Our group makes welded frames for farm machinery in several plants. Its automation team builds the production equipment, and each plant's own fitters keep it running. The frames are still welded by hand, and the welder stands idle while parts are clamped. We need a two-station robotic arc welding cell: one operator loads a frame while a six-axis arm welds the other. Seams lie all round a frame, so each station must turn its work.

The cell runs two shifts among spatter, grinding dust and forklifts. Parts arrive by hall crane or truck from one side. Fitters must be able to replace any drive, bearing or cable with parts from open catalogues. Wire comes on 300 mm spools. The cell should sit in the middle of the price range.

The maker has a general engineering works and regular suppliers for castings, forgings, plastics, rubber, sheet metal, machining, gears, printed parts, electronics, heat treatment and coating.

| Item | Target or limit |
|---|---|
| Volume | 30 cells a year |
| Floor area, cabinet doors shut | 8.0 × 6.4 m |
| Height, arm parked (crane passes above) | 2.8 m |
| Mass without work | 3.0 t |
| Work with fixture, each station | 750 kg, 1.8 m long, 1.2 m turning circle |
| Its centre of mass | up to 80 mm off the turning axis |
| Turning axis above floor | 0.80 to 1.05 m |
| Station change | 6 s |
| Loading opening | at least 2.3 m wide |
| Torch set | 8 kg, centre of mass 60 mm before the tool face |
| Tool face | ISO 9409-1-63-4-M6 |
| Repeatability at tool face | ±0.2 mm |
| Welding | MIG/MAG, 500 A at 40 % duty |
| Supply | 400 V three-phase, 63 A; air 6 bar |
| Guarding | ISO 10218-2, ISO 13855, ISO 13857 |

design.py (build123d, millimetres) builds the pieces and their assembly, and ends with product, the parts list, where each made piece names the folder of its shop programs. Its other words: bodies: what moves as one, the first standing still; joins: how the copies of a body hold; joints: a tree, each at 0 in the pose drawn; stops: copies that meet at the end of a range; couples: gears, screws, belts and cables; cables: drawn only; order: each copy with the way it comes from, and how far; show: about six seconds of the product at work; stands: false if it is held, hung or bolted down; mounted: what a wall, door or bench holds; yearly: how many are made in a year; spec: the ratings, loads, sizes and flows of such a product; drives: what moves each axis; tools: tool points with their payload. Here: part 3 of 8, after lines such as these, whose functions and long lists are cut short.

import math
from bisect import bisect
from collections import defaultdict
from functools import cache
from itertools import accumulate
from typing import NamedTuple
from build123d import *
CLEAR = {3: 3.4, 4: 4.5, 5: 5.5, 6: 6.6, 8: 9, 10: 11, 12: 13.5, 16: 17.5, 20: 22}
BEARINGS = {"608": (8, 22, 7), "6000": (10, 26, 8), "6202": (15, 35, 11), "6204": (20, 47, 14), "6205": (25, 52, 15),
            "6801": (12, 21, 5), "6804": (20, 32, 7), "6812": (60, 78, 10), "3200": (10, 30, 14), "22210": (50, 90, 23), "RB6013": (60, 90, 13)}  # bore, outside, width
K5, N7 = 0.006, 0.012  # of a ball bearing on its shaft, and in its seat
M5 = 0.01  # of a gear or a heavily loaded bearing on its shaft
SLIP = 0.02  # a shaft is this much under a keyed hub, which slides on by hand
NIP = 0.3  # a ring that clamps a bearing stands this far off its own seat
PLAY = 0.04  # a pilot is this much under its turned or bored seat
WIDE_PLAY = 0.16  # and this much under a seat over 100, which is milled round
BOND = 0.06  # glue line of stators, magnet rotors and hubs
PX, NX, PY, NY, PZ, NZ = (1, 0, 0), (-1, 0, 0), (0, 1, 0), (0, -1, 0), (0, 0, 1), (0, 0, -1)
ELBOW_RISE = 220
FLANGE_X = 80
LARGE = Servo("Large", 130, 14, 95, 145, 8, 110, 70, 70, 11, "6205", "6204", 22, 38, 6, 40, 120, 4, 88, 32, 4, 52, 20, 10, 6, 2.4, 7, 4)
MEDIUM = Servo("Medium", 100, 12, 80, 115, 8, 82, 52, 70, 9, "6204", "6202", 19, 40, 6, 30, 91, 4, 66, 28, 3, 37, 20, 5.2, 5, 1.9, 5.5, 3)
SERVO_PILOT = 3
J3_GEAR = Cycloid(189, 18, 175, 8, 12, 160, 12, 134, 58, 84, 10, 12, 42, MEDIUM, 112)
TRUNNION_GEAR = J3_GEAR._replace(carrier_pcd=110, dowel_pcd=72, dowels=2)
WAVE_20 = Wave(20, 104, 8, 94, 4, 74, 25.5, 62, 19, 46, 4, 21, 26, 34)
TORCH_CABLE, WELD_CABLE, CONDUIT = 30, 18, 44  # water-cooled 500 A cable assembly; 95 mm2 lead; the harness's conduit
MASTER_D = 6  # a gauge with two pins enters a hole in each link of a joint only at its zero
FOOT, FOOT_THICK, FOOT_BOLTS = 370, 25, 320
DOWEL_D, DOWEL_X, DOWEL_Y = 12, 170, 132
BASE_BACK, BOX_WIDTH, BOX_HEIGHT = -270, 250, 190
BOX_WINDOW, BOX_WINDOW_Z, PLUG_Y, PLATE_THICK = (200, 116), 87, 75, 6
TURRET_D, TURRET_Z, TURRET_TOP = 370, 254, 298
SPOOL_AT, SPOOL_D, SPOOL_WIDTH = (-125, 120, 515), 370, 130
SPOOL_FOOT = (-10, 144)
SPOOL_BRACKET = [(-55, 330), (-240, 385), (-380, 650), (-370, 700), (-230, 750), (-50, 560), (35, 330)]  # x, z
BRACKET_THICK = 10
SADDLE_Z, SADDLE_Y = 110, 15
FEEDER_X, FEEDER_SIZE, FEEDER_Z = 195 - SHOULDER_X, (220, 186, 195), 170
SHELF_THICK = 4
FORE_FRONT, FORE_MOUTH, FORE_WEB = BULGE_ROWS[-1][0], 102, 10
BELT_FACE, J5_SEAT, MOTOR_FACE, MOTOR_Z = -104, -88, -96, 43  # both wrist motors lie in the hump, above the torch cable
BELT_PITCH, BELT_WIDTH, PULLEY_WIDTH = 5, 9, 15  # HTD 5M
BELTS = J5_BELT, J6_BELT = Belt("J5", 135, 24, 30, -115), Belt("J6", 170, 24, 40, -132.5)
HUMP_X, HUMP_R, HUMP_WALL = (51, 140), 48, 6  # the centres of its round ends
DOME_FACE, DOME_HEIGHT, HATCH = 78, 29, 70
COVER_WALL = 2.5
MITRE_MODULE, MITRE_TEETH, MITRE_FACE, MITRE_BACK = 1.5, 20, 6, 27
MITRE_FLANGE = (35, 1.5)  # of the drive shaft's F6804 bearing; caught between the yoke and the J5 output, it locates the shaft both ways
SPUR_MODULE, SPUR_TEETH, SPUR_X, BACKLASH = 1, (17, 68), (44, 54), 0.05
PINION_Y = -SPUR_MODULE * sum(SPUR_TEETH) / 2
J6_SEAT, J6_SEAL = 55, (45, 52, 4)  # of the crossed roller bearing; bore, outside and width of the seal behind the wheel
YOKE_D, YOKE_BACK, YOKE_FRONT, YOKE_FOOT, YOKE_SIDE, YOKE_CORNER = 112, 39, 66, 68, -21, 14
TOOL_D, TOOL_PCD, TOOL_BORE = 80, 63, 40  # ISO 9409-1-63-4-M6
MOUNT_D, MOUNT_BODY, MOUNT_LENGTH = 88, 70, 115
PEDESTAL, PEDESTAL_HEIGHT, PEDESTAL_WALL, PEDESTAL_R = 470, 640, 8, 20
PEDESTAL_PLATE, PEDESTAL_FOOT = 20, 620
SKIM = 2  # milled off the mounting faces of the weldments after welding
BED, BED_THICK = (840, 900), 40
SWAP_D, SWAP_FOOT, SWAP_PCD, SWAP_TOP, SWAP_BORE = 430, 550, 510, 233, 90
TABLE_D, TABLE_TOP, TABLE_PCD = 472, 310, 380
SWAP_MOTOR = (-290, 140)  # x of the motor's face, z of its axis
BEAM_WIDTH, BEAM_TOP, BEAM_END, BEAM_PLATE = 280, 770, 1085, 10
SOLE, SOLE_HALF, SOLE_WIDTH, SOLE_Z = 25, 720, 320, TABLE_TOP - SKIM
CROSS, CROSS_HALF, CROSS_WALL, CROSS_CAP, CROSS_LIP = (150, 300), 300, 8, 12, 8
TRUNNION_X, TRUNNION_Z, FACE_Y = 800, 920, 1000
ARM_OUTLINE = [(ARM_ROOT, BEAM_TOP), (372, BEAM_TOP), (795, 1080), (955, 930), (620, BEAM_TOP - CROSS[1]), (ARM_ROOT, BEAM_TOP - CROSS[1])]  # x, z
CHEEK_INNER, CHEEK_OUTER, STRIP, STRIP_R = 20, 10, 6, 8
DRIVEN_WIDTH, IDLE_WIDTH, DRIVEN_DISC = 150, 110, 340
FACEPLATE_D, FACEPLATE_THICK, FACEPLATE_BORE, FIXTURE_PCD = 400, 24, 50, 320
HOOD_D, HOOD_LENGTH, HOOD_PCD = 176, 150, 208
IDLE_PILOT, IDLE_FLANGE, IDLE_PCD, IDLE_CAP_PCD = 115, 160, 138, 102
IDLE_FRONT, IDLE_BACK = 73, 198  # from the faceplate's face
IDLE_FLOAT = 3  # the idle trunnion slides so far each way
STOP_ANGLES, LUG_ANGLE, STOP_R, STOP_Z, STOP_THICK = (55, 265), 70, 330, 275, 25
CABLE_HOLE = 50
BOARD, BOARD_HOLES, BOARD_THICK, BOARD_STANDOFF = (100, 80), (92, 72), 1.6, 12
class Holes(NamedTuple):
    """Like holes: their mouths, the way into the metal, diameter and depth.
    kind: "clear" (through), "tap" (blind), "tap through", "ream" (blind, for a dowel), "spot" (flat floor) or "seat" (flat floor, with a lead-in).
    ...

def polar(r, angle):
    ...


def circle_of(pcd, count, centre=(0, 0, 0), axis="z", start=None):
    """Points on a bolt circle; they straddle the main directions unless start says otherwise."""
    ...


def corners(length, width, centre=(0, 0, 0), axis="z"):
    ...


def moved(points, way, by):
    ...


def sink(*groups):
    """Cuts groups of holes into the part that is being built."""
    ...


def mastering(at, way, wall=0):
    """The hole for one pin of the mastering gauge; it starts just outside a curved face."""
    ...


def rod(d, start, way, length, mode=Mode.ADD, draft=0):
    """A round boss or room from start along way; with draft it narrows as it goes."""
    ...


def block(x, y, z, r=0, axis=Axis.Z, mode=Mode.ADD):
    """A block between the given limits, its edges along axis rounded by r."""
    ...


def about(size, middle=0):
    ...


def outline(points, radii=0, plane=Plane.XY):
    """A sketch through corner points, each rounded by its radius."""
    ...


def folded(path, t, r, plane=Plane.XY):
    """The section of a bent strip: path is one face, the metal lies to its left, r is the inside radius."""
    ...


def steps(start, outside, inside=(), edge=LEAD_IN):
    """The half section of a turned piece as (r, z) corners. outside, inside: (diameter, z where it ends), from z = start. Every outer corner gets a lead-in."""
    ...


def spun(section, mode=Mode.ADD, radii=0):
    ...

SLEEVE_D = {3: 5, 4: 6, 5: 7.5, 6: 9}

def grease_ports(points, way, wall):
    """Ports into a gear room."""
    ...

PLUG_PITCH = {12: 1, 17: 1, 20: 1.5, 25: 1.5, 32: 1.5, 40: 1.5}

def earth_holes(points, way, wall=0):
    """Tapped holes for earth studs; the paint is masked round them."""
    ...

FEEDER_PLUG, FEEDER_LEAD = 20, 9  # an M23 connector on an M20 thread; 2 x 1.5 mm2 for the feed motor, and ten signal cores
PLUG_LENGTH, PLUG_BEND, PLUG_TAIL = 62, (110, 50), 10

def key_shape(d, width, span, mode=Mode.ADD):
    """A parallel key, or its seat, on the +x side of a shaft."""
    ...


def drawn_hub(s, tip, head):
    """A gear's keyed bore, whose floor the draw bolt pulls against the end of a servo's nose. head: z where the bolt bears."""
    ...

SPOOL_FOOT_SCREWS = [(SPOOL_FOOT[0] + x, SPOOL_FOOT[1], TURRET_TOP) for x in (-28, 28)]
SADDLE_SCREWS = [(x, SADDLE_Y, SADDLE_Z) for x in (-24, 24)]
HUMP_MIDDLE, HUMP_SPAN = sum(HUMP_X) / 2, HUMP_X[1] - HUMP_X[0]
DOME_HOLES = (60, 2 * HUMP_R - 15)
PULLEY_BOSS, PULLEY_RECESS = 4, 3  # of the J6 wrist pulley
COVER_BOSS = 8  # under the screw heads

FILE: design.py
@cache
def make_motor_dome():
    screws = corners(*DOME_HOLES)
    with BuildPart() as dome:
        with BuildSketch():
            SlotCenterToCenter(HUMP_SPAN, 2 * HUMP_R)
        extrude(amount=DOME_HEIGHT)
        fillet(dome.edges().group_by(Axis.Z)[-1], 22)
        with BuildPart(mode=Mode.SUBTRACT) as room:
            with BuildSketch():
                SlotCenterToCenter(HUMP_SPAN, 2 * (HUMP_R - COVER_WALL))
            extrude(amount=DOME_HEIGHT - COVER_WALL)
            fillet(room.edges().group_by(Axis.Z)[-1], 22 - COVER_WALL)
            for p in screws:
                rod(13, p, PZ, DOME_HEIGHT, Mode.SUBTRACT)
        sink(Holes(screws, PZ, SLEEVE_D[4], COVER_BOSS), Holes(moved(screws, PZ, COVER_BOSS), PZ, 8, DOME_HEIGHT))
    return dome.part


GUIDE_HOLE, GUIDE_THICK, GUIDE_SQUEEZE = (76, TORCH_CABLE + 4), 10, 3


@cache
def make_cable_guide():
    """Lines the forearm's mouth; the torch cable slides and swings in its slot as J5 bends."""
    with BuildPart() as guide:
        with BuildSketch():
            Circle((FORE_MOUTH + GUIDE_SQUEEZE) / 2)
            SlotOverall(*GUIDE_HOLE, rotation=90, mode=Mode.SUBTRACT)
        extrude(amount=GUIDE_THICK)
    return guide.part


# ================================================================ arm: wrist, from its centre
J5_FACE = J5_SEAT + WAVE_20.out_z
YOKE_Y, YOKE_FLOOR = (J5_FACE - 2, YOKE_SIDE), 8
J6_BORE, J6_OUTSIDE, J6_WIDTH = BEARINGS["RB6013"]
J6_FRONT, WRIST_CAP, WRIST_CAP_PCD = J6_SEAT + J6_WIDTH, 8, (J6_OUTSIDE + YOKE_D) / 2
SPINDLE_FACE = J6_FRONT - 3
END_CAPS, END_CAP_DEPTH = (55, 35), 5  # they close the room of the mitre gears
J5_HOLES = circle_of(WAVE_20.out_pcd, WAVE_20.count, (0, J5_FACE, 0), "y")
PINION_MOUTH = (-YOKE_FOOT / 2, PINION_Y, 0)
YOKE_CUTS = {"bearing seat": Holes([(YOKE_FRONT, 0, 0)], NX, J6_OUTSIDE, YOKE_FRONT - J6_SEAT, "seat"),  # JS7
             "wheel room": Holes([(J6_SEAT, 0, 0)], NX, J6_OUTSIDE - 10, J6_SEAT - YOKE_BACK - J6_SEAL[2], "spot"),
             "seal seat": Holes([(YOKE_BACK + J6_SEAL[2], 0, 0)], NX, J6_SEAL[1], J6_SEAL[2] + 0.5, "seat"),
             "cap screws": Holes(circle_of(WRIST_CAP_PCD, 8, (YOKE_FRONT, 0, 0), "x"), NX, 4, 10, "tap"),
             "mitre room": Holes([(0, YOKE_SIDE, 0)], NY, END_CAPS[0], YOKE_SIDE - J5_FACE - YOKE_FLOOR, "seat"),
             "pinion way": Holes([PINION_MOUTH], PX, END_CAPS[1], YOKE_FOOT / 2, "seat"),
             "pinion seat": Holes([(0, PINION_Y, 0)], PX, BEARINGS["3200"][1] - N7, MITRE_BACK + BEARINGS["3200"][2], "seat"),
             "pinion room": Holes([(MITRE_BACK + BEARINGS["3200"][2], PINION_Y, 0)], PX, 21, J6_SEAT + 0.5 - MITRE_BACK - BEARINGS["3200"][2], "spot"),
             "J5 seat": Holes([(0, YOKE_Y[0], 0)], PY, WAVE_20.out, 2, "seat"),
             "flange recess": Holes([(0, J5_FACE, 0)], PY, MITRE_FLANGE[0] + 0.5, MITRE_FLANGE[1], "spot"),
             "mitre seat": Holes([(0, J5_FACE + MITRE_FLANGE[1], 0)], PY, BEARINGS["6804"][1] - N7, YOKE_FLOOR - MITRE_FLANGE[1], "seat"),
             "J5 screws": Holes(J5_HOLES[1:-1], PY, CLEAR[WAVE_20.out_m], YOKE_FLOOR),
             "J5 pins": Holes([J5_HOLES[0], J5_HOLES[-1]], PY, 5, YOKE_FLOOR, "ream through"),
             "mastering": mastering((30, PINION_Y, -YOKE_FOOT / 2), PZ)}


def yoke_ring():
    """The ring's outline in y and z: round, with two tangents that run into the foot."""
    corner = Vector(YOKE_Y[0], YOKE_FOOT / 2)
    touch = polar(YOKE_D / 2, math.degrees(math.atan2(corner.Y, corner.X) - math.acos(YOKE_D / 2 / corner.length)))
    with BuildSketch(Plane.YZ) as ring:
        with BuildLine():
            Polyline(touch, (corner.X, corner.Y), (corner.X, -corner.Y), (touch[0], -touch[1]))
            ThreePointArc((touch[0], -touch[1]), (YOKE_D / 2, 0), touch)
        make_face()
    return ring.sketch


@cache
def make_wrist_yoke():
    with BuildPart() as yoke:
        extrude(yoke_ring().moved(Pos(YOKE_BACK, 0, 0)), amount=YOKE_FRONT - YOKE_BACK, dir=PX)
        half = YOKE_FOOT / 2
        side = [(-half, -half), (YOKE_BACK, -half), (YOKE_BACK, half), (-half, half)]
        extrude(outline(side, [YOKE_CORNER, 0, 0, YOKE_CORNER], Plane.XZ.offset(-YOKE_SIDE)), amount=YOKE_SIDE - YOKE_Y[0])
        sink(*YOKE_CUTS.values())
    return yoke.part


WRIST_CAP_SECTION = steps(YOKE_FRONT + NIP, [(YOKE_D, YOKE_FRONT + WRIST_CAP)], [(J6_OUTSIDE + PLAY, J6_FRONT), (TOOL_D + 1, YOKE_FRONT + WRIST_CAP)])
WRIST_CAP_CUTS = {"screws": Holes(circle_of(WRIST_CAP_PCD, 8, (0, 0, YOKE_FRONT + WRIST_CAP)), NZ, CLEAR[4], WRIST_CAP),
                  "mastering": Holes([(WRIST_CAP_PCD / 2, 0, YOKE_FRONT + WRIST_CAP)], NZ, MASTER_D, WRIST_CAP, "ream through")}


@cache
def make_wrist_cap():
    """Stands off the yoke, so that its screws clamp the split outer ring of the J6 bearing. Here and on the gears, z runs outward from where the axes cross."""
    with BuildPart() as cap:
        spun(WRIST_CAP_SECTION)
        sink(*WRIST_CAP_CUTS.values())
    return cap.part


def flank(module, teeth):
    """Three points from root to tip on the upper flank of an involute tooth that points to +x; the pressure angle is 20 degrees."""
    pitch = module * teeth / 2
    base = pitch * math.cos(math.radians(20))
    roll = lambda r: math.sqrt(r * r - base * base) / base - math.acos(base / r)
    half = (math.pi * module - BACKLASH) / (4 * pitch) + roll(pitch)
    return [polar(r, math.degrees(half - roll(r))) for r in (max(base, pitch - 1.25 * module), pitch, pitch + module)]


def spur_teeth(teeth):
    upper, root = flank(SPUR_MODULE, teeth), SPUR_MODULE * (teeth / 2 - 1.25)
    lower, foot = [(x, -y) for x, y in upper], Vector(upper[0]).normalized() * (root - 0.3)
    with BuildSketch(mode=Mode.PRIVATE) as tooth:
        with BuildLine():
            ThreePointArc(*upper)
            Line(upper[-1], lower[-1])
            ThreePointArc(*lower)
            Polyline(lower[0], (foot.X, -foot.Y), (foot.X, foot.Y), upper[0])
        make_face()
    with BuildSketch(Plane.XY.offset(SPUR_X[0]), mode=Mode.PRIVATE) as gaps:
        Circle(root + 3 * SPUR_MODULE)
        Circle(root, mode=Mode.SUBTRACT)
        with PolarLocations(0, teeth):
            add(tooth.sketch, mode=Mode.SUBTRACT)
    extrude(gaps.sketch, amount=SPUR_X[1] - SPUR_X[0], mode=Mode.SUBTRACT)


MITRE_BORE, MITRE_TOE, MITRE_PIN = BEARINGS["3200"][0], 12, (3, 18)
MITRE_PIN_WALL, MITRE_PIN_SLOT = 0.6, 0.4  # a slotted spring pin, as fitted
CROSS_HOLE = Holes([(MITRE_BORE / 2 + 0.1, 0, MITRE_BACK - 4)], NX, MITRE_PIN[0], MITRE_BORE + 0.2, "ream through")
SPINDLE_SECTION = steps(YOKE_BACK + 0.5, [(J6_SEAL[0], SPUR_X[0]), (SPUR_MODULE * (SPUR_TEETH[1] + 2) - 0.1, SPUR_X[1]), (J6_BORE + 5, J6_SEAT), (J6_BORE + K5, SPINDLE_FACE)], [(TOOL_BORE, SPINDLE_FACE)], 0.3)
SPINDLE_CUTS = Holes(circle_of(TOOL_BORE + 11, 8, (0, 0, SPINDLE_FACE)), NZ, 4, 9, "tap")
PINION_SECTION = steps(MITRE_TOE, [(MITRE_BORE + M5, MITRE_BACK + BEARINGS["3200"][2]), (14, SPUR_X[0]), (SPUR_MODULE * (SPUR_TEETH[0] + 2) - 0.1, SPUR_X[1])], edge=0.3)
DRIVE_SHAFT_D, DRIVE_SHAFT_KEY, DRIVE_PULLEY = BEARINGS["6801"][0], 4, PINION_Y - J6_BELT.y
DRIVE_SHAFT_END = DRIVE_PULLEY + PULLEY_WIDTH - PULLEY_RECESS - 0.5
DRIVE_SHAFT_SEAT = DRIVE_PULLEY - PULLEY_BOSS - BEARINGS["6801"][2]  # its outer bearing floats in the bore of the J5 reducer
DRIVE_SHAFT_ROWS = [(MITRE_BORE + M5, MITRE_BACK), (14, DRIVE_SHAFT_SEAT), (DRIVE_SHAFT_D + K5, DRIVE_PULLEY - PULLEY_BOSS), (DRIVE_SHAFT_D - SLIP, DRIVE_SHAFT_END)]
DRIVE_KEY_SPAN = (DRIVE_SHAFT_END - 15, DRIVE_SHAFT_END - 1)
DRIVE_THREAD = Holes([(0, 0, DRIVE_SHAFT_END)], NZ, 4, 10, "tap")


@cache
def make_j6_spindle():
    with BuildPart() as spindle:
        spun(SPINDLE_SECTION)
        spur_teeth(SPUR_TEETH[1])
        sink(SPINDLE_CUTS)
    return spindle.part


@cache
def make_j6_pinion():
    with BuildPart() as pinion:
        spun(PINION_SECTION)
        spur_teeth(SPUR_TEETH[0])
        sink(CROSS_HOLE)
    return pinion.part


@cache
def make_j6_drive_shaft():
    """From the J6 belt through the hollow J5 reducer to the mitre gears.."""
    with BuildPart() as shaft:
        spun(steps(MITRE_TOE, DRIVE_SHAFT_ROWS, edge=0.3))
        key_shape(DRIVE_SHAFT_D, DRIVE_SHAFT_KEY, DRIVE_KEY_SPAN, Mode.SUBTRACT)
        sink(CROSS_HOLE, DRIVE_THREAD)
    return shaft.part


@cache
def make_drive_key():
    with BuildPart() as key:
        key_shape(DRIVE_SHAFT_D, DRIVE_SHAFT_KEY, DRIVE_KEY_SPAN)
    return key.part

@cache
def make_mitre_gear():
    """Straight teeth, which run to the origin."""
    pitch, hub = MITRE_MODULE * MITRE_TEETH / 2, (BEARINGS["6804"][0] + M5) / 2
    cone, sunk, shoulder = pitch * math.sqrt(2), 1.25 * MITRE_MODULE / math.sqrt(2), MITRE_BACK - 0.5 - BEARINGS["6804"][2]
    toe, upper = 1 - MITRE_FACE / cone, flank(MITRE_MODULE, MITRE_TEETH * math.sqrt(2))
    with BuildPart() as tooth:
        for k in (toe + 0.01, 0.975):
            side = [(k * x, k * y) for x, y in upper]
            (x, y), other = side[0], [(x, -y) for x, y in side]
            with BuildSketch(Plane((0, 0, 2 * k * pitch), x_dir=(1, 0, -1), z_dir=(1, 0, 1))):
                with BuildLine():
                    ThreePointArc(*side)
                    Line(side[-1], other[-1])
                    ThreePointArc(*other[::-1])
                    Polyline((x, -y), (x - 0.5, -y), (x - 0.5, y), (x, y))
                make_face()
        loft(ruled=True)
    with BuildPart() as gear:
        spun([(MITRE_BORE / 2, toe * (pitch + sunk)), (toe * (pitch - sunk), toe * (pitch + sunk)), (pitch - sunk, pitch + sunk), (hub + 1.5, 2 * pitch - hub - 1.5), (hub + 1.5, shoulder),
              (hub, shoulder), (hub, MITRE_BACK - 0.5), (7, MITRE_BACK - 0.5), (7, MITRE_BACK), (MITRE_BORE / 2, MITRE_BACK)])
        with PolarLocations(0, MITRE_TEETH):
            add(tooth.part)
        rod(MITRE_PIN[0], (-hub - 1, 0, CROSS_HOLE.at[0][2]), PX, 2 * hub + 2, Mode.SUBTRACT)
    return gear.part


@cache
def make_cross_pin():
    with BuildPart() as pin:
        spun(steps(0, [MITRE_PIN], edge=0.3))
        rod(MITRE_PIN[0] - 2 * MITRE_PIN_WALL, (0, 0, 0), PZ, MITRE_PIN[1], Mode.SUBTRACT)
        block(about(MITRE_PIN_SLOT), (0, MITRE_PIN[0]), (0, MITRE_PIN[1]), mode=Mode.SUBTRACT)
    return pin.part


@cache
def make_locating_pin():
    with BuildPart() as pin:
        spun(steps(-6, [(WAVE_20.out_m, 0), (YOKE_CUTS["J5 pins"].d - PLAY, YOKE_FLOOR - 1)], edge=0.3))
    return pin.part


@cache
def make_end_cap(d):
    with BuildPart() as cap:
        spun(steps(-END_CAP_DEPTH, [(d, 0)], edge=0.3))
        rod(d - 3, (0, 0, -1.5), NZ, END_CAP_DEPTH, Mode.SUBTRACT)
    return cap.part


@cache
def make_j6_seal():
    r, big, width = J6_SEAL[0] / 2, J6_SEAL[1] / 2, J6_SEAL[2]
    with BuildPart() as seal:
        spun([(r + 0.5, 0), (big, 0), (big, width), (big - 1, width), (big - 1, 1), (r + 1.2, 1), (r + 1.2, 3), (r, 3), (r, 2)])
    return seal.part


TOOL_THICK, TOOL_HEADS = FLANGE_X - SPINDLE_FACE, 6.5
TOOL_SECTION = steps(NIP, [(J6_BORE - PLAY, J6_FRONT - SPINDLE_FACE), (J6_BORE + 13, 5), (TOOL_D, TOOL_THICK)], [(TOOL_BORE, TOOL_THICK)])
TOOL_CUTS = {"heads": Holes([(x, y, TOOL_THICK) for x, y, _ in SPINDLE_CUTS.at], NZ, 7.5, TOOL_HEADS, "spot"),
             "screws": Holes([(x, y, TOOL_THICK) for x, y, _ in SPINDLE_CUTS.at], NZ, CLEAR[4], TOOL_THICK),
             "tool screws": Holes(circle_of(TOOL_PCD, 4, (0, 0, TOOL_THICK)), NZ, 6, 7.5, "tap"),
             "dowel": Holes([(TOOL_PCD / 2, 0, TOOL_THICK)], NZ, 6, 7, "ream")}


@cache
def make_tool_flange():
    """Its spigot stops short of the spindle, so that its screws clamp the inner ring of the J6 bearing."""
    with BuildPart() as flange:
        spun(TOOL_SECTION)
        sink(*TOOL_CUTS.values())
    return flange.part


MOUNT_GRIP, MOUNT_SOCKET = 44, 40  # the torch cable's end is locked so deep in it


@cache
def make_torch_mount():
    """Collision sensor with the socket for a quick-change torch neck."""
    screws = circle_of(TOOL_PCD, 4)
    with BuildPart() as mount:
        spun(steps(-4, [(TOOL_BORE - PLAY, 0), (MOUNT_D, 24), (MOUNT_D - 6, 28), (MOUNT_D, MOUNT_BODY - 12), (MOUNT_D - 16, MOUNT_BODY), (34, MOUNT_LENGTH - 18), (38, MOUNT_LENGTH)],
                   [(TORCH_CABLE + 1, MOUNT_SOCKET), (18, MOUNT_LENGTH - 30), (24, MOUNT_LENGTH)], 2))
        rod(6 - PLAY, (TOOL_PCD / 2, 0, 0), NZ, 5)
        sink(Holes(screws, PZ, CLEAR[6], MOUNT_GRIP), Holes(moved(screws, PZ, MOUNT_GRIP), PZ, 11, MOUNT_BODY))
    return mount.part


# ================================================================ wire feeder, from the J3 axis
SHELF_X, SHELF_WIDTH = (FEEDER_X - FEEDER_SIZE[0] - 40, FEEDER_X + 40), 190
SADDLE_WIDTH = 74
FEEDER_SCREWS = corners(FEEDER_SIZE[0] + 26, 130, (FEEDER_X - FEEDER_SIZE[0] / 2, 0, FEEDER_Z))


@cache
def make_feeder_saddle():
    top, (y0, y1) = FEEDER_Z - SHELF_THICK, about(SADDLE_WIDTH, SADDLE_Y)
    with BuildPart() as saddle:
        extrude(folded([(y0, top), (y0, SADDLE_Z), (y1, SADDLE_Z), (y1, top)], SHELF_THICK, SHELF_THICK, Plane.YZ), amount=200, both=True)
        side = [(-46, SADDLE_Z), (46, SADDLE_Z), (46, SADDLE_Z + 14), (60, top), (-150, top), (-150, top - 12), (-46, SADDLE_Z + 14)]
        extrude(outline(side, 0, Plane.XZ), amount=100, both=True, mode=Mode.INTERSECT)
        sink(Holes(SADDLE_SCREWS, PZ, CLEAR[8], SHELF_THICK))
    return saddle.part


@cache
def make_feeder_shelf():
    with BuildPart() as shelf:
        block(SHELF_X, about(SHELF_WIDTH), (FEEDER_Z - SHELF_THICK, FEEDER_Z), 15)
        block((-42, 42), about(36, SADDLE_Y), (FEEDER_Z - SHELF_THICK, FEEDER_Z), 10, mode=Mode.SUBTRACT)  # way to the saddle's screws
        sink(Holes(FEEDER_SCREWS, NZ, CLEAR[6], SHELF_THICK))
    return shelf.part


def feeder_section(less=0):
    w, h = FEEDER_SIZE[1] / 2 - less, FEEDER_SIZE[2] - less
    return outline([(-w, less), (w, less), (w, h - 45), (w - 45, h), (55 - w, h), (-w, h - 60)], [0, 0, 14, 14, 14, 14], Plane.YZ)


FEED_Z = ELBOW_RISE - FEEDER_Z  # the wire runs on the J4 axis
FEEDER_SOCKET_Y = 35
LID_THREADS = Holes([(x, 28, FEEDER_SIZE[2] - 3) for x in (-40, 40 - FEEDER_SIZE[0])], NZ, 4, 10, "tap")
ROLL_THREADS = Holes([(x, 14, 100) for x in (-40, 40 - FEEDER_SIZE[0])], PY, 6, 14, "tap")


@cache
def make_feeder_case():
    """The middle of the front's lower edge is the origin."""
    length, width, height = FEEDER_SIZE
    with BuildPart() as case:
        extrude(feeder_section(), amount=-length)
        block((10 - length, -10), (-width, 14), (10, height), mode=Mode.SUBTRACT)  # room of the rolls, under the lid
        block((10 - length, -10), (14, width), (height - 40, height), mode=Mode.SUBTRACT)
        for p in LID_THREADS.at:
            rod(14, p, NZ, 37)
        block((-length - 24, 24), about(156), (0, 5), 8)
        sink(LID_THREADS, ROLL_THREADS)
        sink(Holes(corners(length + 26, 130, (-length / 2, 0, 0)), PZ, CLEAR[6], 5))
        rod(44, (0, 0, FEED_Z), PX, 18)  # torch connector
        for y, z in ((50, 60), (50, 100), (-48, 40), (0, 120)):
            rod(18, (0, y, z), PX, 8)
        rod(WELD_CABLE + 2 * FEEDER_LEAD + 2, (-length, FEEDER_SOCKET_Y, FEED_Z), NX, 16)  # socket for current, gas, water and control
    return case.part


@cache
def make_feeder_lid():
    length, width, height = FEEDER_SIZE
    with BuildPart() as lid:
        extrude(feeder_section().moved(Pos(-10, 0, 0)), amount=length - 20, dir=NX)
        extrude(feeder_section(3).moved(Pos(-10, 0, 0)), amount=length - 20, dir=NX, mode=Mode.SUBTRACT)
        block((-length, 0), (-width, width), (0, 10), mode=Mode.SUBTRACT)
        block((-length, 0), (0, width), (0, height - 40), mode=Mode.SUBTRACT)
        sink(Holes(LID_THREADS.at, PZ, CLEAR[4], 3))
    return lid.part


@cache
def make_feeder_rolls():
    length = FEEDER_SIZE[0]
    with BuildPart() as rolls:
        block((20 - length, -20), (8, 14), (12, 120), 6, Axis.Y)
        for x in (-75, -135):
            for z in (FEED_Z - 19, FEED_Z + 19):
                rod(37, (x, 8, z), NY, 18)
            rod(16, (x, 3, FEED_Z + 42), PZ, 40)  # pressure knob
        sink(Holes(ROLL_THREADS.at, NY, CLEAR[6], 6))
    return rolls.part


@cache
def make_feeder_inlet():
    with BuildPart() as inlet:
        rod(34, (-FEEDER_SIZE[0], -30, FEED_Z + 10), NX, 46)
        fillet(inlet.edges().sort_by(Axis.X)[0], 8)
    return inlet.part


# ================================================================ wire spool, from the arm's mounting face
SPOOL_SCREWS = circle_of(60, 3, (SPOOL_AT[0], SPOOL_AT[1] - BRACKET_THICK, SPOOL_AT[2]), "y")


@cache
def make_spool_bracket():
    y, t = SPOOL_AT[1] - BRACKET_THICK, BRACKET_THICK
    x0, x1 = SPOOL_BRACKET[0][0], SPOOL_BRACKET[-1][0]
    with BuildPart() as bracket:
        extrude(outline(SPOOL_BRACKET, [0, 40, 20, 20, 30, 40, 0], Plane.XZ.offset(-y)), amount=t, dir=PY)
        extrude(folded([(y, SPOOL_BRACKET[0][1]), (y, TURRET_TOP), (SPOOL_FOOT[1] + 30, TURRET_TOP)], t, 16, Plane.YZ.offset(x0)), amount=x1 - x0, dir=PX)
        sink(Holes(SPOOL_FOOT_SCREWS, PZ, CLEAR[8], t), Holes(SPOOL_SCREWS, PY, CLEAR[8], t))
    return bracket.part


SPOOL_THREADS = Holes(circle_of(60, 3), PZ, 8, 18, "tap")


@cache
def make_spool_cover():
    r = SPOOL_D / 2
    with BuildPart() as cover:
        spun([(0, 0), (45, 0), (60, 8), (r, 14), (r, SPOOL_WIDTH), (0, SPOOL_WIDTH)], radii=[0, 0, 0, 22, 22, 0])
        with Locations((0, 0, 9)):
            with PolarLocations(0.55 * r, 8):
                Box(0.6 * r, 8, 12)  # ribs
        spun([(40, 19), (r - 3, 19), (r - 3, SPOOL_WIDTH - 3), (25, SPOOL_WIDTH - 3), (25, 24), (40, 24)], Mode.SUBTRACT, [0, 19, 19, 0, 0, 0])
        rod(26, (0, -r + 6, SPOOL_WIDTH / 2), NY, 26)  # outlet of the wire
        sink(SPOOL_THREADS, Holes([(0, -r + 8, SPOOL_WIDTH / 2)], NY, 8, 30))
    return cover.part


@cache
def make_wire_spool():
    with BuildPart() as spool:
        spun(steps(24, [(300, 28), (285, 120), (300, 124)], [(50, 124)]))
    return spool.part


# ================================================================ connector plate and resolver board
BASE_PLUGS = {"motors": (PLUG_Y, -22), "data": (PLUG_Y, 33), "weld": (-PLUG_Y, 30),  # y points down
              "gas": (14 - PLUG_Y, -10), "control": (-11 - PLUG_Y, -8), "water out": (14 - PLUG_Y, -38), "water back": (-11 - PLUG_Y, -38)}
HOSES = {"gas": 12, "control": FEEDER_PLUG, "water out": 12, "water back": 12}  # the lines of the hose pack, and their connectors' threads
PLATE_CUTS = {"plugs": Holes([(*BASE_PLUGS[n], PLATE_THICK) for n in ("data", "weld")], NZ, 25, PLATE_THICK, "tap through", PLUG_PITCH[25]),
              **{n: Holes([(*BASE_PLUGS[n], PLATE_THICK)], NZ, m, PLATE_THICK, "tap through", PLUG_PITCH[m]) for n, m in HOSES.items()},
              "earth studs": earth_holes([(x, BOX_WINDOW[1] / 2 - 8, 0) for x in (24, -4, -32)], PZ, PLATE_THICK),
              "standoffs": Holes(corners(*BOARD_HOLES, (0, 0, PLATE_THICK)), NZ, 3, PLATE_THICK, "tap through")}


@cache
def make_connector_plate():
    with BuildPart() as plate:
        block(about(BOX_WINDOW[0] + 42), about(BOX_WINDOW[1] + 42), (0, PLATE_THICK), 8)
        sink(Holes(corners(BOX_WINDOW[0] + 24, BOX_WINDOW[1] + 24), PZ, CLEAR[5], PLATE_THICK), Holes([(*BASE_PLUGS["motors"], 0)], PZ, 40.5, PLATE_THICK), *PLATE_CUTS.values())
    return plate.part


STANDOFF_THREAD = Holes([(0, 0, BOARD_STANDOFF)], NZ, 3, 6, "tap")


@cache
def make_standoff():
    with BuildPart() as standoff:
        with BuildSketch():
            RegularPolygon(2.75, 6, major_radius=False)
        extrude(amount=BOARD_STANDOFF)
        rod(3, (0, 0, 0), NZ, 4)
        sink(STANDOFF_THREAD)
    return standoff.part


@cache
def make_resolver_board():
    with BuildPart() as board:
        block(about(BOARD[0]), about(BOARD[1]), (0, BOARD_THICK))
        sink(Holes(corners(*BOARD_HOLES), PZ, 3.2, BOARD_THICK))
    return board.part


# ================================================================ pedestal
PEDESTAL_TOP_CUTS = {"bolts": Holes(corners(FOOT_BOLTS, FOOT_BOLTS, (0, 0, PEDESTAL_PLATE)), NZ, 16, PEDESTAL_PLATE, "tap through"),
                     "dowels": Holes([(DOWEL_X, y, PEDESTAL_PLATE) for y in (-DOWEL_Y, DOWEL_Y)], NZ, DOWEL_D, 12, "ream"),
                     "earth stud": earth_holes([(BASE_BACK + 90, -10, PEDESTAL_PLATE)], NZ)}  # inside the arm's base


@cache
def make_pedestal_foot():
    with BuildPart() as foot:
        block(about(PEDESTAL), about(PEDESTAL_FOOT), (0, PEDESTAL_PLATE), 8)
        block(about(PEDESTAL - 120), about(PEDESTAL - 120), (0, PEDESTAL_PLATE), 40, mode=Mode.SUBTRACT)
        sink(Holes(corners(PEDESTAL - 90, PEDESTAL_FOOT - 70), PZ, CLEAR[20], PEDESTAL_PLATE))  # floor anchors
    return foot.part


@cache
def make_pedestal_shell():
    """One half of the column."""
    half = PEDESTAL / 2
    with BuildPart() as shell:
        path = [(-half, 0), (-half, -half), (half, -half), (half, 0)]
        extrude(folded(path, PEDESTAL_WALL, PEDESTAL_R - PEDESTAL_WALL, Plane.XY.offset(PEDESTAL_PLATE)), amount=PEDESTAL_HEIGHT - 2 * PEDESTAL_PLATE, dir=PZ)
    return shell.part


def top_plate(thick):
    with BuildPart() as plate:
        block(about(PEDESTAL), about(PEDESTAL), (0, thick), PEDESTAL_R)
        Hole(60)  # vent and cable way
    return plate.part


@cache
def make_pedestal_top():
    with BuildPart() as top:
        add(top_plate(PEDESTAL_PLATE))
        sink(*PEDESTAL_TOP_CUTS.values())
    return top.part


# ================================================================ positioner: bed and swap drive
SWAP_FLANGE = 25
SWAP_RIBS, SWAP_RIB_TOP, SWAP_RIB_THICK = (0, 45, 135, 225, 270, 315), 160, 24
SWAP_SEAT = BED_THICK - SKIM
BED_FACE = Holes([(0, 0, BED_THICK)], NZ, SWAP_FOOT + 4, SKIM, "spot")
BED_CUTS = Holes(circle_of(SWAP_PCD, 8, (0, 0, SWAP_SEAT)), NZ, 16, SWAP_SEAT, "tap through")
BED_ANCHORS = Holes(corners(BED[0] - 130, BED[1] - 280), PZ, CLEAR[20], BED_THICK)
TABLE_BOLTS = [(*polar(TABLE_PCD / 2, side + a), TABLE_TOP) for side in (0, 180) for a in (-30, -10, 10, 30)]
TABLE_DOWELS = [(*polar(TABLE_PCD / 2, a), TABLE_TOP) for a in (0, 180)]
SWAP_MOTOR_THREADS = Holes(circle_of(LARGE.mount_pcd, 4, (SWAP_MOTOR[0], 0, SWAP_MOTOR[1]), "x"), PX, LARGE.mount_m, 18, "tap")
SWAP_BOX, SWAP_WAY = (78, 300, (70, 190)), 100  # junction box: half width, y of its open face, z from and to; z of the cable way
SWAP_BOX_BACK, SWAP_BOX_Z = SWAP_D / 2 - 12, sum(SWAP_BOX[2]) / 2
SWAP_PLUGS = {"swap lead": ((-SWAP_BOX[0], 228, 150), NX, 20), "switch 1": ((SWAP_BOX[0], 228, 115), PX, 12), "switch 2": ((SWAP_BOX[0], 228, 145), PX, 12)}
SWAP_LID = Plane((0, SWAP_BOX[1], SWAP_BOX_Z), x_dir=NX, z_dir=PY)  # y is up
SWAP_LID_PLUGS = {"swap motors": ((38, 22), 32), "swap weld": ((0, SWAP_WAY - SWAP_BOX_Z), 25), "swap data": ((-38, 22), 25)}  # the weld terminal stands in line with the cable way
SWAP_LID_SCREWS = corners(2 * SWAP_BOX[0] - PLUG_TAIL, 96)
SWAP_LID_THREADS = Holes([tuple(SWAP_LID.from_local_coords(p)) for p in SWAP_LID_SCREWS], NY, 5, 10, "tap")
SWAP_EARTH = {"lid": earth_holes([(46, -34, 0)], PZ, PLATE_THICK), "box": earth_holes([(x, SWAP_BOX_BACK, 160) for x in (-48, 48)], NY),
              "case": earth_holes([(-SWAP_BOX[0], 275, 90)], PX, PLUG_TAIL), "bed": earth_holes([(-140, 300, BED_THICK)], NZ)}
SWAP_PLUG_THREADS = [Holes([p], tuple(-v for v in out), m, PLUG_TAIL, "tap through", PLUG_PITCH[m]) for p, out, m in SWAP_PLUGS.values()]
TABLE_THREADS = Holes(TABLE_BOLTS, NZ, 16, 32, "tap")
TABLE_HUB, TABLE_HUB_Z = 380, 128


def bed_plate():
    x, y = BED[0] / 2, BED[1] / 2
    quarter = [(x - 70, 150), (x, 210), (x, y - 120), (x - 120, y)]
    half = [(u, -v) for u, v in quarter[::-1]] + quarter
    with BuildPart() as plate:
        extrude(outline(half + [(-u, -v) for u, v in half], 20), amount=BED_THICK)
    return plate.part


@cache
def make_bed():
    with BuildPart() as bed:
        add(bed_plate())
        sink(BED_FACE, BED_CUTS, BED_ANCHORS, SWAP_EARTH["bed"])
    return bed.part


@cache
def make_swap_case():
    x, z = SWAP_MOTOR
    with BuildPart() as case:
        spun(steps(SWAP_SEAT, [(SWAP_FOOT, SWAP_SEAT + SWAP_FLANGE), (SWAP_D, SWAP_TOP)], edge=3))
        rib = [(SWAP_D / 2 - 5, SWAP_SEAT + SWAP_FLANGE), (SWAP_FOOT / 2 - 5, SWAP_SEAT + SWAP_FLANGE), (SWAP_D / 2 - 5, SWAP_RIB_TOP)]
        for angle in SWAP_RIBS:
            extrude(outline(rib, 0, Plane.XZ.rotated((0, 0, angle))), amount=SWAP_RIB_THICK / 2, both=True)
        block((x, -SWAP_D / 2 + 30), about(150), about(150, z), 12, Axis.X)  # right-angle input stage
        half, face, (low, high) = SWAP_BOX
        block((-half, half), (SWAP_D / 2 - 20, face), (low, high), 8, Axis.Y)
        block((PLUG_TAIL - half, half - PLUG_TAIL), (SWAP_BOX_BACK, face), (low + 5, high - 10), mode=Mode.SUBTRACT)
        spun([(0, BED_THICK + 20), (SWAP_BORE / 2, BED_THICK + 20), (SWAP_BORE / 2, TABLE_HUB_Z - 0.4), (TABLE_HUB / 2 + 0.4, TABLE_HUB_Z - 0.4), (TABLE_HUB / 2 + 0.4, SWAP_TOP - 50.4),
              (TABLE_HUB / 2 + 10.4, SWAP_TOP - 50.4), (TABLE_HUB / 2 + 10.4, SWAP_TOP - 19.6), (TABLE_HUB / 2 + 0.4, SWAP_TOP - 19.6), (TABLE_HUB / 2 + 0.4, SWAP_TOP), (0, SWAP_TOP)], Mode.SUBTRACT)
        rod(48, (0, 0, SWAP_WAY), PY, SWAP_D / 2, Mode.SUBTRACT)  # cable way
        sink(Holes(BED_CUTS.at, PZ, CLEAR[16], SWAP_FLANGE), SWAP_MOTOR_THREADS, *SWAP_PLUG_THREADS, SWAP_LID_THREADS, SWAP_EARTH["box"], SWAP_EARTH["case"],
             Holes([(x, 0, z)], PX, LARGE.pilot, SERVO_PILOT + 0.5, "seat"), Holes([(x, 0, z)], PX, LARGE.nose + 15, -x - TABLE_HUB / 2 + 5))
    return case.part


@cache
def make_swap_lid():
    """Shuts the junction box. The floor cables' connectors are held in it by lock nuts, and are wired with it off.."""
    half, _, (low, high) = SWAP_BOX
    with BuildPart() as lid:
        block((-half - 4, half + 4), about(high - low), (0, PLATE_THICK), 8)
        sink(Holes(SWAP_LID_SCREWS, PZ, CLEAR[5], PLATE_THICK), SWAP_EARTH["lid"], *(Holes([(*p, 0)], PZ, m + 0.5, PLATE_THICK) for p, m in SWAP_LID_PLUGS.values()))
    return lid.part


@cache
def make_swap_table():
    with BuildPart() as table:
        spun(steps(TABLE_HUB_Z, [(TABLE_HUB, SWAP_TOP - 50), (TABLE_HUB + 20, SWAP_TOP - 20), (TABLE_HUB, SWAP_TOP + 3), (TABLE_D, SWAP_TOP + 22), (TABLE_D - 20, TABLE_TOP)], [(SWAP_BORE, TABLE_TOP)], 2))
        sink(TABLE_THREADS, Holes(TABLE_DOWELS, NZ, DOWEL_D, 12, "ream"))
    return table.part


SWAP_INPUT_TIP = SWAP_MOTOR[0] + TABLE_HUB / 2 + 1
SWAP_INPUT_HEAD = SWAP_INPUT_TIP + LARGE.draw_m + 1


@cache
def make_swap_input():
    """In its servo's coordinates."""
    with BuildPart() as shaft:
        spun(steps(SWAP_INPUT_TIP, [(LARGE.nose + 14, -6)]))
        drawn_hub(LARGE, SWAP_INPUT_TIP, SWAP_INPUT_HEAD)
    return shaft.part


BUFFER = (40, 25)
STOP_CUTS = Holes([(STOP_R, STOP_Z, STOP_THICK / 2)], NZ, 10, STOP_THICK, "tap through")
LUG_BOTTOM = STOP_Z - 55
SWITCH_AT = polar(STOP_R - 5, LUG_ANGLE - STOP_ANGLES[0])  # from its bracket: under the lug when the beam stands at a station
SWITCH_GAP, SWITCH_HEAD, SWITCH_TAIL, SWITCH_ARM = 3, 22, 37, (40, 12)  # the gap is set by the switch's thread and nut
SWITCH_Z = LUG_BOTTOM - SWITCH_GAP - SWITCH_HEAD
SWITCH_THREAD = Holes([(0, SWITCH_AT[1] - STOP_THICK / 2, 0)], NZ, 12, SWITCH_ARM[1], "tap through", 1)


@cache
def make_stop_bracket():
    """x is the distance from the swap axis, y the height."""
    inner = SWAP_FOOT / 2 + 12
    with BuildPart() as bracket:
        extrude(outline([(inner, BED_THICK), (440, BED_THICK), (440, BED_THICK + 25), (STOP_R + 22, STOP_Z + 25), (inner, STOP_Z + 25)], [0, 0, 10, 10, 10]), amount=STOP_THICK / 2, both=True)
        sink(STOP_CUTS)
    return bracket.part


@cache
def make_switch_arm():
    width, thick = SWITCH_ARM
    with BuildPart() as arm:
        end = SWITCH_THREAD.at[0][1] + width / 2
        extrude(outline([(-width / 2, 0), (width / 2, 0), (width / 2, end), (-width / 2, end)], [0, 0, 12, 12]), amount=-thick)
        sink(SWITCH_THREAD)
    return arm.part


@cache
def make_buffer():
    """Catches a slow overtravel; at speed the controller's range and the brake stop the beam."""
    with BuildPart() as buffer:
        spun(steps(-16, [(10, 0), (BUFFER[0], BUFFER[1])], edge=1))
    return buffer.part


@cache
def make_station_switch():
    with BuildPart() as switch:
        spun(steps(-SWITCH_TAIL, [(12, 0), (17, 4), (12, SWITCH_HEAD)]))
    return switch.part


@cache
def make_stop_lug():
    with BuildPart() as lug:
        extrude(outline([(STOP_R - 35, SOLE_Z), (STOP_R - 35, LUG_BOTTOM), (STOP_R + 25, LUG_BOTTOM), (STOP_R + 50, SOLE_Z)], [0, 8, 8, 0]), amount=STOP_THICK / 2, both=True)
    return lug.part


# ================================================================ positioner: the welded H-frame
BEAM_BOTTOM, CROSS_Z = SOLE_Z + SOLE, BEAM_TOP - CROSS[1] / 2
SLOPE = [(SOLE_HALF - 20, BEAM_BOTTOM), (BEAM_END, BEAM_TOP - CROSS[1] + 20)]  # y, z of the beam's rising underside
SOLE_BOLTS = Holes(moved(TABLE_BOLTS, NZ, SOLE_Z), PZ, CLEAR[16], SOLE - SKIM)
SOLE_DOWELS = Holes(moved(TABLE_DOWELS, NZ, SOLE_Z), PZ, DOWEL_D, SOLE - SKIM, "ream through")
SILL_SCREWS = [(0, y, BEAM_TOP) for y in (-1000, -600, -200, 200, 600, 1000)]
TOP_CUTS = Holes(moved(SILL_SCREWS, NZ, BEAM_TOP - BEAM_PLATE), NZ, 8, BEAM_PLATE, "tap through")
WING_SCREW_Z = (CROSS_Z - 90, CROSS_Z + 90)
RETURN_X = 150
CROSS_CUTS = {"to the beam": Holes([(0, -CROSS[0] / 2, 0)], PY, CABLE_HOLE, CROSS_WALL),
              "weld return": Holes([(-RETURN_X, 0, -CROSS[1] / 2)], PZ, CABLE_HOLE, CROSS_WALL),
              "screen": Holes([(0, CROSS[0] / 2, z - CROSS_Z) for z in WING_SCREW_Z], NY, 8, CROSS_WALL, "tap through")}


def sole_plate():
    with BuildPart() as plate:
        with BuildSketch() as plan:
            RectangleRounded(SOLE_WIDTH, 2 * SOLE_HALF, 12)
            Circle(TABLE_PCD / 2 + 28)
            fillet(plan.vertices().filter_by(lambda v: abs(v.Y) < 300 and abs(v.X) < SOLE_WIDTH / 2 + 1), 30)
        extrude(amount=SOLE)
        Hole(SWAP_BORE / 2)
    return plate.part


@cache
def make_beam_sole():
    with BuildPart() as sole:
        add(sole_plate())
        block(about(TABLE_D), about(TABLE_D), (0, SKIM), mode=Mode.SUBTRACT)  # seat on the table
        sink(SOLE_BOLTS, SOLE_DOWELS)
    return sole.part


@cache
def make_beam_side():
    top = BEAM_TOP - BEAM_PLATE
    with BuildPart() as side:
        extrude(outline([*SLOPE, (BEAM_END, top), (-BEAM_END, top), *((-y, z) for y, z in SLOPE[::-1])]), amount=BEAM_PLATE)
    return side.part


@cache
def make_beam_top():
    with BuildPart() as top:
        block(about(BEAM_WIDTH), (-BEAM_END, BEAM_END), (0, BEAM_PLATE))
        sink(TOP_CUTS)
    return top.part


SLOPE_LENGTH = round(math.dist(*SLOPE))
SLOPE_EARTH = earth_holes([(85, SLOPE_LENGTH / 2, 0)], PZ, BEAM_PLATE)  # beside the hand hole


@cache
def make_beam_slope():
    with BuildPart() as slope:
        block(about(BEAM_WIDTH - 2 * BEAM_PLATE), (0, SLOPE_LENGTH), (0, BEAM_PLATE))
        block(about(120), about(200, SLOPE_LENGTH / 2), (0, BEAM_PLATE), 50, mode=Mode.SUBTRACT)  # hand hole for drawing in the cables
        sink(SLOPE_EARTH)
    return slope.part


@cache
def make_beam_rib():
    with BuildPart() as rib:
        block(about(BEAM_WIDTH - 2 * BEAM_PLATE), (BEAM_BOTTOM, BEAM_TOP - BEAM_PLATE), (0, BEAM_PLATE))
        block(about(140), about(260, (BEAM_BOTTOM + BEAM_TOP) / 2), (0, BEAM_PLATE), 50, mode=Mode.SUBTRACT)
    return rib.part


@cache
def make_crosshead():
    with BuildPart() as cross:
        with BuildSketch(Plane.YZ):
            RectangleRounded(*CROSS, 2 * CROSS_WALL)
            RectangleRounded(CROSS[0] - 2 * CROSS_WALL, CROSS[1] - 2 * CROSS_WALL, CROSS_WALL, mode=Mode.SUBTRACT)
        extrude(amount=CROSS_HALF, both=True)
        sink(*CROSS_CUTS.values())
    return cross.part


@cache
def make_cross_cap():
    with BuildPart() as cap:
        block(about(CROSS[0] + 2 * CROSS_LIP), about(CROSS[1] + 2 * CROSS_LIP), (0, CROSS_CAP), CROSS_LIP)
        Hole(CABLE_HOLE / 2)
    return cap.part


@cache
def make_corner_gusset():
    with BuildPart() as gusset:
        extrude(outline([(0, 0), (70, 0), (70, 10), (10, 70), (0, 70)]), amount=BEAM_PLATE)
    return gusset.part


def cheek(thick):
    """A side plate of an end arm; x is the distance from the swap axis, y the height."""
    extrude(outline(ARM_OUTLINE, [0, STRIP_R, STRIP_R + STRIP, STRIP_R + STRIP, STRIP_R + STRIP, 0]), amount=thick)


def on_trunnion(z):
    return TRUNNION_X, TRUNNION_Z, z


CHEEK_SEAT = CHEEK_INNER - SKIM
CHEEK_VENTS = Holes([(690, 700, 0), (570, 820, 0)], PZ, 9, CHEEK_INNER)  # they vent the arm and hold it on the mill
DRIVEN_INNER_CUTS = {"face": Holes([on_trunnion(CHEEK_INNER)], NZ, J3_GEAR.flange + 5, SKIM, "spot"),
                     "seat": Holes([on_trunnion(CHEEK_SEAT)], NZ, J3_GEAR.pilot, CHEEK_SEAT, "seat"),
                     "screws": Holes(circle_of(J3_GEAR.pcd, J3_GEAR.count, on_trunnion(CHEEK_SEAT)), NZ, CLEAR[J3_GEAR.m], CHEEK_SEAT),
                     "mastering": Holes(moved([on_trunnion(CHEEK_INNER)], NX, FIXTURE_PCD / 2), NZ, DOWEL_D, 12, "ream")}  # for a pin through the faceplate
DRIVEN_OUTER_CUTS = Holes(circle_of(HOOD_PCD, 4, on_trunnion(0), start=0), PZ, 6, CHEEK_OUTER, "tap through")
IDLE_INNER_CUTS = {"face": Holes([on_trunnion(0)], PZ, IDLE_FLANGE + 4, SKIM, "spot"),
                   "seat": Holes([on_trunnion(SKIM)], PZ, IDLE_PILOT, CHEEK_SEAT, "seat"),
                   "screws": Holes(circle_of(IDLE_PCD, 6, on_trunnion(SKIM)), PZ, 8, CHEEK_SEAT, "tap through")}


def inner_cheek(driven):
    with BuildPart() as plate:
        cheek(CHEEK_INNER)
        if driven:
            rod(DRIVEN_DISC, on_trunnion(0), PZ, CHEEK_INNER)
        rod(J3_GEAR.pilot if driven else IDLE_PILOT, on_trunnion(0), PZ, CHEEK_INNER, Mode.SUBTRACT)
        sink(CHEEK_VENTS)
    return plate.part


@cache
def make_driven_inner_cheek():
    with BuildPart() as plate:
        add(inner_cheek(True))
        sink(*DRIVEN_INNER_CUTS.values())
    return plate.part


@cache
def make_driven_outer_cheek():
    with BuildPart() as plate:
        cheek(CHEEK_OUTER)
        sink(Holes([on_trunnion(0)], PZ, J3_GEAR.flange + 3, CHEEK_OUTER), DRIVEN_OUTER_CUTS)
    return plate.part


@cache
def make_idle_inner_cheek():
    with BuildPart() as plate:
        add(inner_cheek(False))
        sink(*IDLE_INNER_CUTS.values())
    return plate.part


@cache
def make_idle_outer_cheek():
    with BuildPart() as plate:
        cheek(CHEEK_OUTER)
        sink(Holes([on_trunnion(0)], PZ, IDLE_PILOT + 3, CHEEK_OUTER))
    return plate.part


STRIP_JOINT = tuple(Vector(ARM_OUTLINE[3]) + (Vector(ARM_OUTLINE[4]) - Vector(ARM_OUTLINE[3])).normalized() * 70)[:2]


@cache
def make_arm_strip(upper, width):
    """The two bent strips that close an end arm between its cheeks."""
    path = [STRIP_JOINT, *ARM_OUTLINE[3::-1]] if upper else [*ARM_OUTLINE[:3:-1], STRIP_JOINT]
    with BuildPart() as strip:
        extrude(folded(path, STRIP, STRIP_R), amount=width - CHEEK_INNER - CHEEK_OUTER, dir=PZ)
    return strip.part


# ================================================================ positioner: trunnions. The faceplate's face is z = 0, the arm lies at -z
ARM_FACE = BEAM_END + SKIM - FACE_Y
FACE_SEAT = ARM_FACE - J3_GEAR.length
FACE_HEADS, FACE_SPIGOT, BUSH_D, BUSH_COLLAR = 14.5, 4, 13, (20, 2)
FACE_SCREWS, FACE_DOWELS = circle_of(TRUNNION_GEAR.carrier_pcd, TRUNNION_GEAR.carrier_count), circle_of(TRUNNION_GEAR.dowel_pcd, 2, start=0)
FACEPLATE_CUTS = {"bore": Holes([(0, 0, 0)], NZ, FACEPLATE_BORE, FACEPLATE_THICK, "seat"),
                  "heads": Holes(FACE_SCREWS, NZ, BUSH_COLLAR[0] + 3, FACE_HEADS, "spot"),
                  "screws": Holes(FACE_SCREWS, NZ, BUSH_D + 0.2, FACEPLATE_THICK),
                  "hub dowels": Holes(FACE_DOWELS, NZ, DOWEL_D, FACEPLATE_THICK, "ream through"),
                  "fixture screws": Holes(circle_of(FIXTURE_PCD, 8), NZ, 10, FACEPLATE_THICK, "tap through"),
                  "fixture dowels": Holes(circle_of(FIXTURE_PCD, 2, start=0), NZ, DOWEL_D, FACEPLATE_THICK, "ream through")}


@cache
def make_faceplate():
    with BuildPart() as plate:
        rod(FACEPLATE_D, (0, 0, 0), NZ, FACEPLATE_THICK)
        sink(*FACEPLATE_CUTS.values())
    return plate.part


INSULATOR_SECTION = steps(-FACE_SEAT - 4, [(J3_GEAR.carrier + 14, -FACEPLATE_THICK), (FACEPLATE_BORE - PLAY, FACE_SPIGOT - FACEPLATE_THICK)], [(J3_GEAR.carrier, -FACE_SEAT), (30, FACE_SPIGOT - FACEPLATE_THICK)])
INSULATOR_CUTS = [Holes(moved(points, NZ, FACEPLATE_THICK), NZ, d, FACE_SEAT - FACEPLATE_THICK) for points, d in ((FACE_SCREWS, CLEAR[10]), (FACE_DOWELS, DOWEL_D + 0.5))]

@cache
def make_faceplate_insulator():
    """Keeps the weld current out of the trunnion's reducer.."""
    with BuildPart() as disc:
        spun(INSULATOR_SECTION)
        sink(*INSULATOR_CUTS)
    return disc.part


@cache
def make_insulating_bush():
    with BuildPart() as bush:
        spun(steps(FACE_HEADS - FACEPLATE_THICK + 0.5, [(BUSH_D, 0), BUSH_COLLAR], [(10.4, BUSH_COLLAR[1])], 0.2))
    return bush.part


ADAPTER_BACK, ADAPTER_FRONT = -ARM_FACE - J3_GEAR.motor_back, -ARM_FACE - CHEEK_SEAT
ADAPTER_SECTION = steps(ADAPTER_BACK, [(J3_GEAR.flange, ADAPTER_FRONT), (J3_GEAR.pilot - WIDE_PLAY, ADAPTER_FRONT + 4)], [(MEDIUM.pilot, ADAPTER_BACK + SERVO_PILOT + 0.5), (44, ADAPTER_FRONT + 4)])
ADAPTER_CUTS = {"reducer screws": Holes(circle_of(J3_GEAR.pcd, J3_GEAR.count, (0, 0, ADAPTER_BACK)), PZ, J3_GEAR.m, ADAPTER_FRONT - ADAPTER_BACK, "tap through"),
                "motor screws": Holes(circle_of(MEDIUM.mount_pcd, 4, (0, 0, ADAPTER_BACK)), PZ, MEDIUM.mount_m, 18, "tap"),
                **grease_ports(circle_of(MEDIUM.square + 20, 2, (0, 0, ADAPTER_BACK)), PZ, ADAPTER_FRONT + 4 - ADAPTER_BACK)}


@cache
def make_motor_adapter():
    with BuildPart() as adapter:
        spun(ADAPTER_SECTION)
        sink(*ADAPTER_CUTS.values())
    return adapter.part


HOOD_FLANGE = 6
HOOD_VENTS = Holes([(x, HOOD_D / 2 - 14, HOOD_LENGTH - 32) for x in (-22, 22)], PY, 16, 34)  # they look down, away from the spatter


@cache
def make_motor_hood():
    r, lip = HOOD_D / 2, HOOD_PCD / 2 + 8
    with BuildPart() as hood:
        spun([(0, 0), (lip, 0), (lip, HOOD_FLANGE), (r + 4, HOOD_FLANGE), (r, 40), (r - 3, HOOD_LENGTH), (0, HOOD_LENGTH)], radii=[0, 0, 0, 0, 0, 20, 0])
        with Locations((0, 0, 0.6 * HOOD_LENGTH)):
            with PolarLocations(r - 1, 8, start_angle=22.5):
                Box(6, 12, 0.5 * HOOD_LENGTH)  # ribs
        for p in HOOD_VENTS.at:
            rod(HOOD_VENTS.d + 8, p, HOOD_VENTS.way, HOOD_VENTS.depth)
        spun([(0, 0), (r - 3, 0), (r - 3, 40), (r - 6, HOOD_LENGTH - 3), (0, HOOD_LENGTH - 3)], Mode.SUBTRACT, [0, 0, 0, 17, 0])
        sink(HOOD_VENTS, Holes(circle_of(HOOD_PCD, 4, start=0), PZ, SLEEVE_D[6], HOOD_FLANGE))
    return hood.part


# The idle trunnion runs in one self-aligning bearing, which slides in an insulating liner. With no fixture, the liner's tail keeps it within 0.6 degrees of level
IDLE_BORE, IDLE_OUTSIDE, IDLE_RACE = BEARINGS["22210"]
IDLE_SEAT, IDLE_END, IDLE_SPACER = IDLE_FRONT + 7, IDLE_BACK - 15, (60, 4.5)  # the bearing's front, the liner's end, the spacer's tube
IDLE_TIP, IDLE_STEP = -IDLE_END - IDLE_FLOAT, -IDLE_SEAT - IDLE_RACE - IDLE_FLOAT
IDLE_HOUSING_SECTION = steps(-IDLE_BACK, [(IDLE_PILOT - 1, -ARM_FACE - CHEEK_INNER), (IDLE_PILOT - WIDE_PLAY, -ARM_FACE), (IDLE_FLANGE, -IDLE_FRONT)],
                             [(IDLE_OUTSIDE - 12, IDLE_STEP - 6), (IDLE_OUTSIDE + 8, -IDLE_FRONT)])
IDLE_LINER_SECTION = steps(-IDLE_END, [(IDLE_OUTSIDE - 12 - 2 * BOND, IDLE_STEP - 6), (IDLE_OUTSIDE + 8 - BOND, -IDLE_FRONT)], [(IDLE_SPACER[0] + 2, IDLE_STEP), (IDLE_OUTSIDE + 2 * PLAY, -IDLE_FRONT)])
IDLE_HOUSING_CUTS = {"flange": Holes(circle_of(IDLE_PCD, 6, (0, 0, -ARM_FACE)), PZ, CLEAR[8], ARM_FACE - IDLE_FRONT),
                     "cap screws": Holes(circle_of(IDLE_CAP_PCD, 4, (0, 0, -IDLE_BACK)), PZ, 5, 12, "tap")}
IDLE_SHAFT_SECTION = steps(IDLE_TIP, [(IDLE_BORE + K5, -IDLE_SEAT), (IDLE_BORE + 10, -FACEPLATE_THICK - 22), (J3_GEAR.carrier, -FACEPLATE_THICK), (FACEPLATE_BORE - PLAY, FACE_SPIGOT - FACEPLATE_THICK)])
IDLE_SHAFT_CUTS = {"faceplate screws": Holes(moved(FACE_SCREWS, NZ, FACEPLATE_THICK), NZ, J3_GEAR.carrier_m, 22, "tap through"),
                   "earth stud": Holes([(0, 0, IDLE_TIP)], PZ, 16, 26, "tap")}


@cache
def make_idle_housing():
    with BuildPart() as housing:
        spun(IDLE_HOUSING_SECTION)
        sink(*IDLE_HOUSING_CUTS.values())
    return housing.part


@cache
def make_idle_shaft():
    with BuildPart() as shaft:
        spun(IDLE_SHAFT_SECTION)
        sink(*IDLE_SHAFT_CUTS.values())
    return shaft.part


@cache
def make_idle_liner():
    with BuildPart() as liner:
        spun(IDLE_LINER_SECTION)
    return liner.part
